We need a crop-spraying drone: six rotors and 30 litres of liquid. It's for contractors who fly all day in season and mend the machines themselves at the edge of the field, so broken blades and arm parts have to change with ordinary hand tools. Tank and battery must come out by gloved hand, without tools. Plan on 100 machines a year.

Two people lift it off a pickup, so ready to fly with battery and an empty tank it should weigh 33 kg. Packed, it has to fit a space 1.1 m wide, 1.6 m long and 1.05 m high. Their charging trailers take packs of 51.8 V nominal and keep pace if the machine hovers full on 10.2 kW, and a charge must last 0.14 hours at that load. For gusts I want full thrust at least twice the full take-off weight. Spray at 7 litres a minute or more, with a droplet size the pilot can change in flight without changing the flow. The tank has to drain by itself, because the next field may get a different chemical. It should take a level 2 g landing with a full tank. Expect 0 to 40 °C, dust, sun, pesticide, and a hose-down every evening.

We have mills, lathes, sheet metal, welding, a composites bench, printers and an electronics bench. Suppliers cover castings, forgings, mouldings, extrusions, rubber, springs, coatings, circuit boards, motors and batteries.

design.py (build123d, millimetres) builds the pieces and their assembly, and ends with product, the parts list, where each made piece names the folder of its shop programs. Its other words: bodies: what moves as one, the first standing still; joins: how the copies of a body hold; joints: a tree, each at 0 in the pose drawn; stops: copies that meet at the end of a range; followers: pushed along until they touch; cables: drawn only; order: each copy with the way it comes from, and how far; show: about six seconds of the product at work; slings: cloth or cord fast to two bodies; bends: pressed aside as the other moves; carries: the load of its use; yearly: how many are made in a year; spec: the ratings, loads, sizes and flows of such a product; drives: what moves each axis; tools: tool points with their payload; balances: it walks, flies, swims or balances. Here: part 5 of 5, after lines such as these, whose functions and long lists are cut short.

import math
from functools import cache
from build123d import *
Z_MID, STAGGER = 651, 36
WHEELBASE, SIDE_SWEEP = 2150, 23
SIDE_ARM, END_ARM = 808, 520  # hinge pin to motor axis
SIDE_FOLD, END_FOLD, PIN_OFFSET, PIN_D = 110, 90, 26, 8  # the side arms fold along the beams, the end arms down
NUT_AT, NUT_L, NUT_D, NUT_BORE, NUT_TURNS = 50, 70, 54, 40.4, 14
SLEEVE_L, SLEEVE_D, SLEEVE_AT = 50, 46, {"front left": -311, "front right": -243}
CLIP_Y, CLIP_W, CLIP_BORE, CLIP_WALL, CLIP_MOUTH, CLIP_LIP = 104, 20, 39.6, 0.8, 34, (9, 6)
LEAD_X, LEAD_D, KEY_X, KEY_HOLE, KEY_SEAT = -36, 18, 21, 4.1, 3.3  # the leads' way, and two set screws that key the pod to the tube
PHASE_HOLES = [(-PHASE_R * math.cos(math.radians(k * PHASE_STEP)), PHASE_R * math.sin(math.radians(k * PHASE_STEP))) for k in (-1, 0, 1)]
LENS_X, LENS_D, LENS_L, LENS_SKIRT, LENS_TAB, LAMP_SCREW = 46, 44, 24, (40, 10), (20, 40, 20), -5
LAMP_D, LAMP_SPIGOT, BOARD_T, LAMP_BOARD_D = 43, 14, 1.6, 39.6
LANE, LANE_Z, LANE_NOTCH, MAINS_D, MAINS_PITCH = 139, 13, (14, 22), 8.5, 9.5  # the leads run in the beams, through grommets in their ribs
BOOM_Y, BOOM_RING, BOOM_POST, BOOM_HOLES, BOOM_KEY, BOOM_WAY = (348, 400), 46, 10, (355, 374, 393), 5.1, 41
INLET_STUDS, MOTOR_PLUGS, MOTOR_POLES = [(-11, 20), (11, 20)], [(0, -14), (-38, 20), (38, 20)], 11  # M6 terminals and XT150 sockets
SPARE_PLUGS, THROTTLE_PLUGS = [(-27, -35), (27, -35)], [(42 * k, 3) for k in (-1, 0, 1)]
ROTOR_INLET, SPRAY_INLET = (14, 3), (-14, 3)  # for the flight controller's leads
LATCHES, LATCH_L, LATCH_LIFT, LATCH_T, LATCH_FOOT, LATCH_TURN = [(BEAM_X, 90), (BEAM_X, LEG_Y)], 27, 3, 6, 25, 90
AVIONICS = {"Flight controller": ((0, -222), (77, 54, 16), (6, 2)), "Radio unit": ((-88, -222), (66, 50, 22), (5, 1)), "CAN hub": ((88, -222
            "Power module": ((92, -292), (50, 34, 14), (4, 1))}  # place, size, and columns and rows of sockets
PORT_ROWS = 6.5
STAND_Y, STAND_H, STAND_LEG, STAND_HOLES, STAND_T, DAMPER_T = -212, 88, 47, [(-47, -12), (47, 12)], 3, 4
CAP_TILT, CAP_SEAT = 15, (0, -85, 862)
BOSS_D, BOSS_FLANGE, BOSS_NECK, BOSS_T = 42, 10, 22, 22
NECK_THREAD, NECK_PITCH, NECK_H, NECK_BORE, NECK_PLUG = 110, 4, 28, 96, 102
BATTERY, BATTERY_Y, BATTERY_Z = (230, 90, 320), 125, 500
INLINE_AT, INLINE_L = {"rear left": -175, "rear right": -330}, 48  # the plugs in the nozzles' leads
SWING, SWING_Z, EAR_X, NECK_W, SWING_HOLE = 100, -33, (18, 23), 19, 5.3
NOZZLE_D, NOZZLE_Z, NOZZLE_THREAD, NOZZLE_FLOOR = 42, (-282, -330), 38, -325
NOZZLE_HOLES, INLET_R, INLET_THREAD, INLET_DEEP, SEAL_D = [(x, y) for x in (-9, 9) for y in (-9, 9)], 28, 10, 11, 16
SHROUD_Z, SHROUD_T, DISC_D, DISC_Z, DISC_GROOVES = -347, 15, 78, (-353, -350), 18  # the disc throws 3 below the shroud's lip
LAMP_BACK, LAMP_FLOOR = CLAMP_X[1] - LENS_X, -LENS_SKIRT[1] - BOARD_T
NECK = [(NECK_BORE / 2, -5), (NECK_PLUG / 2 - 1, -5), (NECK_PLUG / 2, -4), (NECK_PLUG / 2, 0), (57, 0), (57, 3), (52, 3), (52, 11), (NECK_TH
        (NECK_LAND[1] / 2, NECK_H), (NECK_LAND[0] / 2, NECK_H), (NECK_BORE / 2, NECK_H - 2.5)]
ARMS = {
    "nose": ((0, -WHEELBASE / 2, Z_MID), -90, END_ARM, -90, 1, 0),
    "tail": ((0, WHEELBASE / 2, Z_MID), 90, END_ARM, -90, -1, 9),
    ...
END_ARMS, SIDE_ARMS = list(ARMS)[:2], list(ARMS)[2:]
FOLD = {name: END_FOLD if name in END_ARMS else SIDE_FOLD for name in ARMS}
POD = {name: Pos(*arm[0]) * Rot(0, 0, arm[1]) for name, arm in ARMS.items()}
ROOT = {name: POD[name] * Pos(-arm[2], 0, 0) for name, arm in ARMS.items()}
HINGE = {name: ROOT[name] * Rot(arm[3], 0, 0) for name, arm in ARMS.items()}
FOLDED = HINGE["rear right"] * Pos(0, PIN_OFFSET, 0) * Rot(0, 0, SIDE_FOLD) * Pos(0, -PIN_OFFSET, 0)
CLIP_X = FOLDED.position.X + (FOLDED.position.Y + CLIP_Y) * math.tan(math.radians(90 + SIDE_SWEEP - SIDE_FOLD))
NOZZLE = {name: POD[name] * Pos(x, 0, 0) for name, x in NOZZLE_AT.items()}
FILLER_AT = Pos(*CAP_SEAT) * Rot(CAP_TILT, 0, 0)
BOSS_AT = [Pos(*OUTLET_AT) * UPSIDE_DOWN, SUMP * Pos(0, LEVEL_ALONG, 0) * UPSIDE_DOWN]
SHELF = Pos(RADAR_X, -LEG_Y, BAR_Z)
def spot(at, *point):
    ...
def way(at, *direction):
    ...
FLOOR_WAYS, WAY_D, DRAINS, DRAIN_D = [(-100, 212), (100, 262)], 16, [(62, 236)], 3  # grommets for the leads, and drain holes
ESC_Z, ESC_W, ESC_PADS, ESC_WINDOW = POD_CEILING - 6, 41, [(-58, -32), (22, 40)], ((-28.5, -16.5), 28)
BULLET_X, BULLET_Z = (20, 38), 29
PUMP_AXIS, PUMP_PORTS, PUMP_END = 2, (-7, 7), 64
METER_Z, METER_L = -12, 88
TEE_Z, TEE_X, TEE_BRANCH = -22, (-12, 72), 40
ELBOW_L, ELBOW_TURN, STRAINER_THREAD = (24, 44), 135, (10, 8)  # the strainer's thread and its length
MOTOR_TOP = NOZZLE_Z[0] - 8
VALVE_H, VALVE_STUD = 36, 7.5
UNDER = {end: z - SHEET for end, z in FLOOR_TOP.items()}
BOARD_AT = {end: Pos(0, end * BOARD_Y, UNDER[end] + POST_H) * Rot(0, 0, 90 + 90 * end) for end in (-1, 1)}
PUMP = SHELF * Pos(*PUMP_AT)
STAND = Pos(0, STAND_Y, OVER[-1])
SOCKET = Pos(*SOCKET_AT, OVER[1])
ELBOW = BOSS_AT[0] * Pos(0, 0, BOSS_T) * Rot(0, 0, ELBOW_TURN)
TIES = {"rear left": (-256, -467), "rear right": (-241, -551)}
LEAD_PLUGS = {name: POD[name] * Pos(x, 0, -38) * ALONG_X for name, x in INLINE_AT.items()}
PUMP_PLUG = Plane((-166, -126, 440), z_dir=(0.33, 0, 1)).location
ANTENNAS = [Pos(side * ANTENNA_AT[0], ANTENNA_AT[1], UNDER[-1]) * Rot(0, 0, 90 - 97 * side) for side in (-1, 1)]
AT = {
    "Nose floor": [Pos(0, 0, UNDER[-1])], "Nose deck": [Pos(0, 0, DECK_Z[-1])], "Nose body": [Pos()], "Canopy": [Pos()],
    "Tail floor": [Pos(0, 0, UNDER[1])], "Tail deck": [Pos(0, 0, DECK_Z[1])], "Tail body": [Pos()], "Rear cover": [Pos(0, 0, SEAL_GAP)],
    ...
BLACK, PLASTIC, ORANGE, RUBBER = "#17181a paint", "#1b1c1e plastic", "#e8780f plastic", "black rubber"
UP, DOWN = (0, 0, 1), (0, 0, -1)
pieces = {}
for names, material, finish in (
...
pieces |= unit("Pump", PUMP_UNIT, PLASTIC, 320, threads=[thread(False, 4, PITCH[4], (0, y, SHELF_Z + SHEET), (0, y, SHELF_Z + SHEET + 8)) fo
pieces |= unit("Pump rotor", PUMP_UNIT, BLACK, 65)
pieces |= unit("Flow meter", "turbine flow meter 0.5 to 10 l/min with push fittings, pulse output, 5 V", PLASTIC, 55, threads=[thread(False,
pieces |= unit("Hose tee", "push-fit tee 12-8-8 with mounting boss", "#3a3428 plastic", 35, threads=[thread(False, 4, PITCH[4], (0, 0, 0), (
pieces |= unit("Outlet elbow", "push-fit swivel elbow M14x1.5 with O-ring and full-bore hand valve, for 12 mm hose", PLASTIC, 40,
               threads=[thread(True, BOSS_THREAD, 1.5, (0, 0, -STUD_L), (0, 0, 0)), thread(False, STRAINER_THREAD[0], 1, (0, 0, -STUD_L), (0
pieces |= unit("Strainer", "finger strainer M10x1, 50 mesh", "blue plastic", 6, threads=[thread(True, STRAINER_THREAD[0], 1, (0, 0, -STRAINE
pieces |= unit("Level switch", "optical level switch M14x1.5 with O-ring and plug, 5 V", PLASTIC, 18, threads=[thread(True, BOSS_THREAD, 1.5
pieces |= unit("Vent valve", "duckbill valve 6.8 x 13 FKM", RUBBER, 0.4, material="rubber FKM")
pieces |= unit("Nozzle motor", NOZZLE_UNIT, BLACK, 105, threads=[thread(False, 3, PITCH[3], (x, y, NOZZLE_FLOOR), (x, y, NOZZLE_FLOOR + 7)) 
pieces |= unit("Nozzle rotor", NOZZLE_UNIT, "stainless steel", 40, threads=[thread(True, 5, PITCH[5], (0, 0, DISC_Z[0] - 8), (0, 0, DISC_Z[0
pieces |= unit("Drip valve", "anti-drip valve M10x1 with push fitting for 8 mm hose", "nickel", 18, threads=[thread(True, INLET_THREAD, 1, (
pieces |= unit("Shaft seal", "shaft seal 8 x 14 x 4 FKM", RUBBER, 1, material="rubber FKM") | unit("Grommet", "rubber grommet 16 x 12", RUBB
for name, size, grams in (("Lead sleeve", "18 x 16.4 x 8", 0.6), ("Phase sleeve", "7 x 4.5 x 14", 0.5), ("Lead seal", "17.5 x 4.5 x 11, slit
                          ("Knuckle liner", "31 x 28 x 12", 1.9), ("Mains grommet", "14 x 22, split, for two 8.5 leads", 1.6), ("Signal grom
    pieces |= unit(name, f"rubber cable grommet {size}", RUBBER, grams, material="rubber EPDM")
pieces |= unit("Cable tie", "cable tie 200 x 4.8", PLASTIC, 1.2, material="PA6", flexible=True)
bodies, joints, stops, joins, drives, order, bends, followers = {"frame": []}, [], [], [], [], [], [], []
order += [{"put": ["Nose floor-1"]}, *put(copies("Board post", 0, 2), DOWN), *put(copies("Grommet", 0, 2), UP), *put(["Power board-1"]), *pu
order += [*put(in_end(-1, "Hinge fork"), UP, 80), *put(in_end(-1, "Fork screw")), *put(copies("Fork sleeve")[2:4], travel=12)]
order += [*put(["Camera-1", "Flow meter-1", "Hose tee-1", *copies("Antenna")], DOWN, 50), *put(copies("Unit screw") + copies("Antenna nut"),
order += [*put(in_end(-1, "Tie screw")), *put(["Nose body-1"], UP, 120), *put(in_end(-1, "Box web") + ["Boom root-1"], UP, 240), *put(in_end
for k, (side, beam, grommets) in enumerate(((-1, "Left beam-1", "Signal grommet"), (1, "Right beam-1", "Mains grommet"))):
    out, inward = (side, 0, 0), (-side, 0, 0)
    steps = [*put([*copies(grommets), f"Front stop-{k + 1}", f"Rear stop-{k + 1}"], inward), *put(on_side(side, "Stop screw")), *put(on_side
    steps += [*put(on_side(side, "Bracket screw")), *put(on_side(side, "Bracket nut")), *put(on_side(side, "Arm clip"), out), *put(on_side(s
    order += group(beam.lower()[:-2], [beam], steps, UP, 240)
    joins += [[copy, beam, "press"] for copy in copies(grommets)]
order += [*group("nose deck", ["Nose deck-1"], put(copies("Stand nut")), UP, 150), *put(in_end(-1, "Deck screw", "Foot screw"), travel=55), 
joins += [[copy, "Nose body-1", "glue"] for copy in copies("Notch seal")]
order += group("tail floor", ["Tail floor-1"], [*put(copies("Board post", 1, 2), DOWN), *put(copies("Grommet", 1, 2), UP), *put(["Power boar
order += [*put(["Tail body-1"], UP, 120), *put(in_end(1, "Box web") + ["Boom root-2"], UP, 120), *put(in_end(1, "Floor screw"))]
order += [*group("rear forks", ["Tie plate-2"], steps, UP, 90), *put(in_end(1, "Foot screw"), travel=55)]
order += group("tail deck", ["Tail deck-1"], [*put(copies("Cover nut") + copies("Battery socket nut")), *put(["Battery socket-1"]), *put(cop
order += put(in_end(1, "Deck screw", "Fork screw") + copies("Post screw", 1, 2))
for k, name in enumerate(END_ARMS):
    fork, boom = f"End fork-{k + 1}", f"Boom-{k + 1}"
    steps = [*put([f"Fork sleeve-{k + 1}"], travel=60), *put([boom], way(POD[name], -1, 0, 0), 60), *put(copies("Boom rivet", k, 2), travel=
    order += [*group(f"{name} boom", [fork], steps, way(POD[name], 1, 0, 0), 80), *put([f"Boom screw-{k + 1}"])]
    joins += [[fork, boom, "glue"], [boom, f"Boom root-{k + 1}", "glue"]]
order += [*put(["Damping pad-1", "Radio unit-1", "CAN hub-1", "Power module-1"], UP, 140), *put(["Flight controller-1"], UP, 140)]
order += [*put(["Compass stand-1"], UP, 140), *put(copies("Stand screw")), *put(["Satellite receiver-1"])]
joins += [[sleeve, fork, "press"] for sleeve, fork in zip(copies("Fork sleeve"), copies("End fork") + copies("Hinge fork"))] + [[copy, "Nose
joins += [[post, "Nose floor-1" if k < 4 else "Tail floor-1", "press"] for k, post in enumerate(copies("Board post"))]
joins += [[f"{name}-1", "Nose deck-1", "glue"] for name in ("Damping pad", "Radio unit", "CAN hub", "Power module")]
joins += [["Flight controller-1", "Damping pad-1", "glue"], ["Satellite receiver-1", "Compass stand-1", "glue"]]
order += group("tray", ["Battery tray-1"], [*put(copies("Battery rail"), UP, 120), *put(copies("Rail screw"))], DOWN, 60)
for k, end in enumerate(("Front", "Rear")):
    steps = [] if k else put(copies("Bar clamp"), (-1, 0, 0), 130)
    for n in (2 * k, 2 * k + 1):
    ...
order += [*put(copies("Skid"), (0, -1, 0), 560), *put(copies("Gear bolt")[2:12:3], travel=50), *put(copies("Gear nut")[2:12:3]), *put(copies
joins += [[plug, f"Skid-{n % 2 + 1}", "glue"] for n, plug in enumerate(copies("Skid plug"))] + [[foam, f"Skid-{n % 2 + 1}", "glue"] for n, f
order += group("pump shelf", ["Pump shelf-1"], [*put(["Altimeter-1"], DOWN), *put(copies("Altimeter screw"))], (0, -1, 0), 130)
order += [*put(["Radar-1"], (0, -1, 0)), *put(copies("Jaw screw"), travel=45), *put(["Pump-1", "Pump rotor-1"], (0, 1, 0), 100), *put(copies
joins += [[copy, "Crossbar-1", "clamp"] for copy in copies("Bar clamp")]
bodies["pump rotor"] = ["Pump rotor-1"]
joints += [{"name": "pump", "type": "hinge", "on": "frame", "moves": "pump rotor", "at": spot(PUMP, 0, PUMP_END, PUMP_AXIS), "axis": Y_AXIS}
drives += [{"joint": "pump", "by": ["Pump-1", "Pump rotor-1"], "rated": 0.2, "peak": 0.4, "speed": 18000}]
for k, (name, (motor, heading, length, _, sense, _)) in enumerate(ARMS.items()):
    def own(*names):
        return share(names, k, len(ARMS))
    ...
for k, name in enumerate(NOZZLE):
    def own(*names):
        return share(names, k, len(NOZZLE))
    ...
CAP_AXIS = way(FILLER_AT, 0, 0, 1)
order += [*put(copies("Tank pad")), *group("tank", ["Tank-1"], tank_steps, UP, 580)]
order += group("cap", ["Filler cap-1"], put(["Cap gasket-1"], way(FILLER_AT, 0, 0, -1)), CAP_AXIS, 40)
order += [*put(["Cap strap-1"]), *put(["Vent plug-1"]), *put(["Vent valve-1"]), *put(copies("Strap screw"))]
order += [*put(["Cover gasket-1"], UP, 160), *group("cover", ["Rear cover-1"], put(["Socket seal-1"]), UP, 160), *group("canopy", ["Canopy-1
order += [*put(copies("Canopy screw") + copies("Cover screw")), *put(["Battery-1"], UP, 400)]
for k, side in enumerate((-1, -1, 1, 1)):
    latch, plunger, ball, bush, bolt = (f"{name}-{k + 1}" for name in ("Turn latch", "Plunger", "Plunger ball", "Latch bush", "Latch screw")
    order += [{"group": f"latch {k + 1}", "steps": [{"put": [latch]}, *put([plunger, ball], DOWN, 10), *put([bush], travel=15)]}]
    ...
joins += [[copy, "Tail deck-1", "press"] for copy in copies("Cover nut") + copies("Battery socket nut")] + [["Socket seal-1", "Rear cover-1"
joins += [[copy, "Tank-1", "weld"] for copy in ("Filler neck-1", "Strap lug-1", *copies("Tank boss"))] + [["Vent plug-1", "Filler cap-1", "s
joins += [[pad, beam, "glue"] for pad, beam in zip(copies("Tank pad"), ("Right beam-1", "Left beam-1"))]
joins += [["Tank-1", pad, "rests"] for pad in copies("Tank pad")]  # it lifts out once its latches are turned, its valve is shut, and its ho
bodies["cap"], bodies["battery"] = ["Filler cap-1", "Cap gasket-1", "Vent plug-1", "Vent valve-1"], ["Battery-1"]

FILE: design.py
joints += [{"name": "filler cap", "type": "screw", "on": "frame", "moves": "cap", "at": CAP_SEAT, "axis": CAP_AXIS, "pitch": NECK_PITCH, "range": [0, 2160], "comes_out": True},
           {"name": "battery", "type": "slide", "on": "frame", "moves": "battery", "at": (0, BATTERY_Y, BATTERY_Z), "axis": UP, "range": [0, 240], "comes_out": True, "holds_by": "hand",
            "after": {"left battery latch": LATCH_TURN, "right battery latch": LATCH_TURN}}]
stops += [{"joint": "battery", "at": 0, "between": ["Battery-1", "Battery tray-1"]}, {"joint": "filler cap", "at": 0, "between": ["Cap gasket-1", "Filler neck-1"]}]


def stowed(name, pointing):
    """The rotor turned and both blades folded, so that they point that many degrees from the arm's direction."""
    _, heading, _, _, sense, angle = ARMS[name]
    return {f"{name} rotor": sense * ((heading + pointing - 90 - angle) % 360), f"{name} blade 1": 84, f"{name} blade 2": -84}


def unlocked(name):
    return {f"{name} lock": 360 * NUT_TURNS}


# The end arms fold down. The rear side arms fold forward over the front ones, which then fold back beneath them.
FIRST = {name: unlocked(name) | stowed(name, 180) for name in END_ARMS}
for name, front in zip(NOZZLE, SLEEVE_AT):
    FIRST[name] = FIRST["nose"] | unlocked(name) | stowed(name, 180) | stowed(front, 0) | {f"{name.split()[1]} swing": SWING}
    FIRST[front] = FIRST["tail"] | FIRST[name] | {f"{name} fold": FOLD[name]} | unlocked(front)
for joint in joints:
    if joint["name"].endswith(" fold"):
        joint["after"] = FIRST[joint["name"].removesuffix(" fold")]


def lead(d, finish, *corners, bend=4):
    """A lead or hose along its corners, rounded to bend diameters where there is room. A corner is a point on the frame, or (body, point)."""
    owners, points = zip(*[(c[0], Vector(c[1])) if isinstance(c[0], str) else ("frame", Vector(c)) for c in corners])
    legs = [b - a for a, b in zip(points, points[1:])]
    turns = [0, *(math.tan(math.radians(a.get_angle(b)) / 2) for a, b in zip(legs, legs[1:])), 0]
    radii = [0.98 * leg.length / (turns[k] + turns[k + 1] + 1e-9) for k, leg in enumerate(legs)]
    cuts = [turn * min(bend * d, *radii[max(k - 1, 0):k + 1]) for k, turn in enumerate(turns)]
    through = []
    for k, leg in enumerate(legs):
        along = leg.normalized()
        through += [[owners[k], tuple(points[k] + along * cuts[k]), tuple(along)], [owners[k + 1], tuple(points[k + 1] - along * cuts[k + 1]), tuple(along)]]
    return {"d": d, "finish": finish, "through": through}


def plugged(end, place, rise, shift=0):
    """The first two corners of a lead that leaves a power board upward."""
    x, y, z = spot(BOARD_AT[end], place[0] + shift, place[1], BOARD_T)
    return (x, y, z), (x, y, z + rise)


def port(name, k, out=16):
    """The first two corners of a lead that leaves one of a module's sockets, counted from the top left."""
    _, (wide, long, high), (columns, rows) = AVIONICS[name]
    row, column = divmod(k, columns)
    return [spot(AT[name][0], wide / (columns + 1) * (column - (columns - 1) / 2), -long / 2 - step, high / 2 - PORT_ROWS * (row - (rows - 1) / 2)) for step in (-1.5, out)]


# Rails. 51.8 V (58.8 V full), 200 A hovering full and 650 A peak: battery, 300 A anti-spark plug (the isolator: pulling it cuts every drive; the stop is a guarded switch on the pilot's remote), two 6 AWG pairs, ring lugs on the M6 terminals
#   of the nose and tail power boards. Each board feeds three speed controllers by XT150 plugs, which pass the arms' ways one by one, and 12 AWG pairs (33 A hovering, 107 A peak),
#   and two outlets with 8 A ceramic fuses that break 1500 A: power module and pump, or the two nozzle motors. Pump and nozzle leads part at inline plugs.
# 12 V 5 A: power module to radio unit (with its fan, and through it the camera) and to CAN hub, and from there to radar and altimeter, the only units on the bus.
# 5 V 3 A: power module to flight controller, and from its own sockets to satellite receiver, flow meter (pulse input) and level switch (switch input). 12 V 0.2 A: each speed controller to its lamp board.
# Battery watch. A third core in the 5 V lead brings the pack's voltage, divided down in the power module, to the flight controller, which returns or lands before the pack cuts off.
# Drivers. Rotor motors: the speed controller in each pod, three 12 AWG phase leads with bullet plugs, sensorless. Pump and nozzle motors: built-in controllers.
# Commands. Every controller has a PWM line of its own from the flight controller. Each power board parts one lead into three rotors' lines, and a second lead into its outlets' lines;
#   these pass a resistor and a Zener diode, so that a pinched lead or a flooded plug stops only its own pump or nozzle.
RED, HOSE = "red rubber", "clear"
SLACK_WAVES, SLACK_STEP, SLACK_RISE = 7, 46, 11  # the leads snake in the tubes, and give 40 when an arm folds
cables = []
for name, (motor, _, length, roll, *_) in ARMS.items():
    end, arm = (1 if motor[1] > 0 else -1), f"{name} arm"
    hand = 0 if name in END_ARMS else -end * (1 if motor[0] > 0 else -1)
    plug, throttle = MOTOR_PLUGS[{0: 0, -1: 1, 1: 2}[hand]], THROTTLE_PLUGS[1 + hand]
    for d, finish, place, shift, (x, y, z) in ((4.5, RED, plug, -MOTOR_POLES / 2, (-3, -2.4, 0)), (4.5, RUBBER, plug, MOTOR_POLES / 2, (-3, 2.4, 0)), (3, RUBBER, throttle, 0, (2, 0, -4.5))):
        start = plugged(end, place, 60 + 8 * (d < 4), shift)
        if hand:
            stacked = 2 * (y + z)
            dip = [(math.copysign(76, motor[0]), -252, motor[2] + stacked)] * (end < 0)
            entry = [*dip, spot(ROOT[name], -92, -8 * math.cos(math.radians(roll)), stacked)]
        else:
            entry = [spot(ROOT[name], BOOM_Y[0] - WHEELBASE / 2 + END_ARM + 4, y, z + 8)]
        hinge = [tuple(Vector(spot(ROOT[name], x_on, y, z)) + Vector(way(HINGE[name], 0, toward_pin, 0))) for x_on, toward_pin in ((-45, 0), (-14, 4), (13, 4), (70, 0))]
        waves = range(SLACK_WAVES + 2 * bool(hand))
        cables += [lead(d, finish, *start, *entry, *hinge[:2], *[(arm, place) for place in hinge[2:]],
                        *[(arm, spot(ROOT[name], 100 + SLACK_STEP * n, y, z / 2 - SLACK_RISE * (-1) ** n)) for n in waves], (arm, spot(POD[name], -90, y, z)),
                        (arm, spot(POD[name], LEAD_X + x, y, z)), (arm, spot(POD[name], LEAD_X + x, y, ESC_Z)))]
    cables += [lead(4.5, RUBBER, *[(arm, spot(POD[name], *place)) for place in ((BULLET_X[0], y, BULLET_Z), (x, y, BULLET_Z), (x, y, 69))], bend=3.1) for x, y in PHASE_HOLES]
    cables += [lead(2, RUBBER, *[(arm, spot(POD[name], x, 0, z)) for x, z in ((LEAD_X + 6, ESC_Z), (LEAD_X + 6, 0), (LENS_X + LAMP_FLOOR, 0))])]

STUD_H = 12
# The nose board's pair takes a half twist under the deck, so that its fields cancel at the compass.
for k, (finish, stud) in enumerate(zip((RED, RUBBER), INLET_STUDS)):
    (x, y, z), lift = spot(SOCKET, 10 - 20 * k, 0, -12), MAINS_PITCH * (k - 0.5)
    tail, nose = (Vector(spot(BOARD_AT[end], *stud, BOARD_T + STUD_H)) for end in (1, -1))
    high, low = Z_MID + LANE_Z, Z_MID - LANE_Z
    cables += [lead(MAINS_D, finish, (x, y + 4.5, z), (x, y + 4.5, 668 + 10 * k), (tail.X, tail.Y, 668 + 10 * k), tuple(tail), bend=3.1),
               lead(MAINS_D, finish, (x, y - 4.5, z), (x, y - 4.5, high + lift), (LANE, 189 + 3 * k, high + lift), (LANE, 150, high + lift), (LANE, 25, Z_MID + lift), (LANE, -25, Z_MID + lift),
                    (LANE, -150, low + lift), (LANE, -193, low + lift), (100 - lift / 2, -215 + lift, low), (65, -234, low - lift), (nose.X, nose.Y, low - lift), tuple(nose), bend=3.1)]

# On the deck, and down through its hatch
cables += [lead(4, RUBBER, *plugged(-1, SPARE_PLUGS[1], 101), (50, -340, 693), *port("Power module", 0, 34)[::-1], bend=3.1),
           lead(3, RUBBER, *port("Power module", 3, 12), (128, -321, 704), (124, -262, 706), *port("CAN hub", 3)[::-1]),
           lead(3, RUBBER, *port("Power module", 2, 14), (97, -323, 720), (27.5, -277, 720), *port("Flight controller", 5, 28)[::-1]),
           lead(3, RUBBER, *port("Power module", 1, 22), (87, -331, 724), (-77, -290, 724), *port("Radio unit", 3, 43)[::-1]),
           lead(3, RUBBER, *port("Flight controller", 4, 12), *port("CAN hub", 1, 17)[::-1]),
           lead(3, RUBBER, *port("Flight controller", 0, 12), *port("Radio unit", 4, 14)[::-1]),
           lead(3, RUBBER, *port("Flight controller", 2, 16), spot(STAND, 0, -50, STAND_H + 4), spot(STAND, 0, -27, STAND_H + 4)),
           *[lead(3, RUBBER, *port("Flight controller", k, 39), plugged(-1, inlet, 0)[0]) for k, inlet in ((10, ROTOR_INLET), (8, SPRAY_INLET))]]
for k, (inlet, rise, round_studs) in enumerate(((ROTOR_INLET, 36, []), (SPRAY_INLET, 24, [(-62, 228, 662), (30, 250, 647)]))):
    socket, lane = port("Flight controller", 6 + k, 19), {end: Z_MID + end * LANE_Z + MAINS_PITCH * (0.5 - k) for end in (-1, 0, 1)}
    cables += [lead(3, RUBBER, *socket, (*socket[1][:2], 662 - 8 * k), (-80, -236, lane[-1]), *[(-LANE, end * y, lane[end]) for end, y in ((-1, 190), (-1, 160))], (-LANE, -20, lane[0]), (-LANE, 20, lane[0]),
                    *[(-LANE, y, lane[1]) for y in (160, 190)], *round_studs, *plugged(1, inlet, rise)[::-1])]
for k, at in enumerate(ANTENNAS):
    cables += [lead(2, RUBBER, spot(at, 0, 0, 10), spot(at, 0, 0, 85), (-48 + 4 * k, -304, 666), (-48 + 4 * k, -304, 696), *port("Radio unit", k, 20 + 4 * k)[::-1])]

# Up the left legs, and in through the grommets
TAIL_X, TAIL_WAY = FLOOR_WAYS[1]


def through_floor(way_at, k):
    """The corners of one of four leads in a grommet of the nose floor."""
    x, y = way_at[0] + (-2.3, 2.3, -2.3, 2.3)[k], -way_at[1] + (-2.3, -2.3, 2.3, 2.3)[k]
    return (x, y, 558), (x, y, 603)


def to_hub(k):
    """From the floor's left grommet, up through the hatch and over the flight controller's leads."""
    socket, x, y, z = port("CAN hub", 2 * k, 26 - 2 * k), -46 + 7 * k, -279 + 4 * k, 714 + 5 * k
    return *through_floor(FLOOR_WAYS[0], k), (-102 + 10 * k, -262, 628 + 6 * k), (x, y, 672), (x, y, z), (*socket[1][:2], z), *socket[::-1]


LEG_SIDE = [(-187, -162, 410), (-150, -165, 530)]

cables += [lead(3.5, RUBBER, spot(SHELF, 0, -24, 62), spot(SHELF, 0, -24, 85), (-176, -166, 385), (-146, -169, 520), *to_hub(0), bend=14),
           lead(3, RUBBER, spot(SHELF, -37, -10, -35), spot(SHELF, -58, -16, -35), (-206, -164, 290), *LEG_SIDE, *to_hub(1), bend=10),
           lead(4.5, RUBBER, spot(PUMP, -10, 20, 25), spot(PUMP, -10, 20, 60), spot(PUMP_PLUG, 0, 0, -45), spot(PUMP_PLUG, 0, 0, -INLINE_L / 2)),
           lead(4.5, RUBBER, spot(PUMP_PLUG, 0, 0, INLINE_L / 2), spot(PUMP_PLUG, 0, 0, 70), (-118, -170, 545), *through_floor(FLOOR_WAYS[0], 2), (-84, -268, 620),
                *plugged(-1, SPARE_PLUGS[0], 34)[::-1]),
           lead(3, RUBBER, spot(BOSS_AT[1], 0, 0, BOSS_T + 18), spot(BOSS_AT[1], 0, 0, BOSS_T + 35), (-150, 20, 190), (-196, -80, 310), (-150, -118, 470), (-112, -165, 535), *through_floor(FLOOR_WAYS[0], 3),
                (-62, -252, 626), (-16.5, -280, 668), *port("Flight controller", 1, 31)[::-1], bend=10),
           lead(3, RUBBER, spot(AT["Flow meter"][0], 60, -13, -11), spot(AT["Flow meter"][0], 60, -34, -11), (20, -258, 574), (60, -262, 552), *through_floor(FLOOR_WAYS[1], 2), (84, -280, 660), (5.5, -280, 668),
                *port("Flight controller", 3, 31)[::-1]),
           lead(3, RUBBER, (14, -346, UNDER[-1] - 4), (14, -325, UNDER[-1] - 6), (70, -290, 552), *through_floor(FLOOR_WAYS[1], 1), (84, -300, 664), (-38, -312, 668), (-38, -312, 696),
                *port("Radio unit", 2, 36)[::-1])]

# Hoses: tank, pump, flow meter, tee, and under the rear arms to the nozzles
SUCTION, DELIVERY = ([spot(PUMP, x, 0, z) for x in (24, 45)] for z in PUMP_PORTS)
METER, TEE = AT["Flow meter"][0], AT["Hose tee"][0]
cables += [lead(12, HOSE, spot(ELBOW, ELBOW_L[1] - 4, 0, ELBOW_L[0]), (-50, -90, 150), (-54, -129, 188), (-56, -128, SUCTION[0][2]), *SUCTION[::-1]),
           lead(12, HOSE, *DELIVERY, (-58, -128, DELIVERY[0][2]), (-62, -132, 380), spot(METER, 0, 0, -100), spot(METER, 0, 0, -34)),
           lead(12, HOSE, *[spot(METER, METER_L + x, 0, METER_Z - 1) for x in (0, 16)], *[spot(TEE, TEE_X[0] + x, 0, TEE_Z) for x in (-16, 0)], bend=8)]
FROM_TEE = {"rear left": [spot(TEE, TEE_BRANCH, -22, TEE_Z), spot(TEE, TEE_BRANCH, -52, TEE_Z), (-192, -242, 566), (-186, -100, 570)], "rear right": [spot(TEE, TEE_X[1], 0, TEE_Z), spot(TEE, TEE_X[1] + 40, 0, TEE_Z), (186, -100, 570)]}
CLIP_ALONG = math.dist((CLIP_X, -CLIP_Y), spot(FOLDED, 0, 0)[:2]) - SIDE_ARM
for k, name in enumerate(NOZZLE):
    side, arm, stalk = 2 * k - 1, f"{name} arm", f"{name.split()[1]} stalk"

    def under(y, z, start=-SIDE_ARM, stop=0):
        """Through the ties, and lower past the nut and where the clip grips the tube."""
        places = [(x + step, side * y, z) for x in TIES[name] for step in (-8, 8)] + [(x, side * y, z - 11) for x in (90 - SIDE_ARM, CLIP_ALONG - 12, CLIP_ALONG + 12)]
        return [(arm, spot(POD[name], *place)) for place in sorted(places) if start < place[0] < stop]

    def crossing(x, y, z):
        """Up the hinge's axis, where folding only twists it."""
        x, y, _ = spot(ROOT[name], x, side * (y - PIN_OFFSET), 0)
        return (x, y, z), (arm, (x, y, 642))

    def hung(*points):
        return [(stalk, spot(NOZZLE[name], x, side * y, z)) for x, y, z in points]

    inner, outer = ([(arm, spot(LEAD_PLUGS[name], 0, 0, way_out * z)) for z in (INLINE_L / 2, INLINE_L / 2 + 10)] for way_out in (-1, 1))
    cables += [lead(8, HOSE, *FROM_TEE[name], *crossing(0, 0, 562), *under(2.2, -25), (arm, spot(NOZZLE[name], -66, side * 3, -29)),
                    *hung((-45, 5, -40), (-12, 24, -85), (0, 16, -135), (0, 16, -200), (-INLET_R, 0, -255), (-INLET_R, 0, NOZZLE_Z[1] + VALVE_H)), bend=6),
               lead(4.5, RUBBER, *plugged(1, SPARE_PLUGS[1 - k], 40), (side * TAIL_X, TAIL_WAY, 667), (side * TAIL_X, TAIL_WAY, 580), *crossing(-5, -8, 580), *under(-3.8, -23, stop=INLINE_AT[name]),
                    *inner[::-1], bend=12),
               lead(4.5, RUBBER, *outer, *under(-3.8, -23, start=INLINE_AT[name]), *hung((-34, 0, -48), (0, 0, -48), (0, 4.5, -66), (0, 0, -120), (0, 0, MOTOR_TOP)), bend=12)]


def running(turns):
    return {f"{name} rotor": 360 * turns for name in ARMS}


def spraying(turns):
    return running(turns) | {"pump": 270 * turns, "left disc": 540 * turns, "right disc": 540 * turns}


TURNS = 8
STOWED = {joint: 360 * TURNS + value % 360 if joint.endswith("rotor") else value for name in SLEEVE_AT for joint, value in FIRST[name].items() if not joint.endswith("fold")}
TUCKED = {f"{name} rotor": STOWED[f"{name} rotor"] + side * ARMS[name][4] * 160 for name, side in zip(SLEEVE_AT, (1, -1))} | {"left swing": 0, "right swing": 0}
show = [{"light": True, "move": running(1), "seconds": 0.8}, {"move": spraying(TURNS), "seconds": 2.4, "steady": True}, {"move": STOWED, "seconds": 0.7},
        *[{"move": {f"{name} fold": FOLD[name] for name in pair}, "seconds": 0.7} for pair in (END_ARMS, NOZZLE, SLEEVE_AT)], {"move": TUCKED, "seconds": 0.5}]

product = {
    "name": "Crop-spraying hexacopter, 30 litres",
    "yearly": 100,
    "pieces": pieces, "bodies": bodies, "joins": joins, "joints": joints, "stops": stops, "drives": drives, "cables": cables, "order": order,
    "slings": [["Cap strap-1", "frame", "cap"]], "bends": bends, "followers": followers,
    "balances": True,
    "tools": [{"on": "Tank-1", "at": [0, -30, 560], "payload_kg": 30}],
    "carries": [{"on": ["Tank-1"], "newtons": 300}],
    "show": show,
    "spec": {"grams": 33000, "volts": 51.8, "watts": 10200, "run_hours": 0.14, "size": [None, None, 915],
             "loads": [{"on": f"Hub plate-{k}", "newtons": 250, "way": UP} for k in (1, 3)],  # a rotor's full thrust
             "flows": [{"of": "water", "bar": 0, "in": spot(FILLER_AT, 0, 0, NECK[0][1]), "out": spot(BOSS_AT[0], 0, 0, -200), "bore": 80},
                       {"of": "water", "bar": 0, "in": spot(BOSS_AT[0], 0, 0, -70), "out": spot(ELBOW, ELBOW_L[1] / 2, 0, ELBOW_L[0]), "bore": 6},
                       {"of": "water", "bar": 0, "in": spot(NOZZLE["rear left"], -INLET_R, 0, NOZZLE_Z[1] + 10), "out": spot(NOZZLE["rear left"], DISC_D / 2, 0, DISC_Z[1] + 1), "bore": 1.2}]},
}
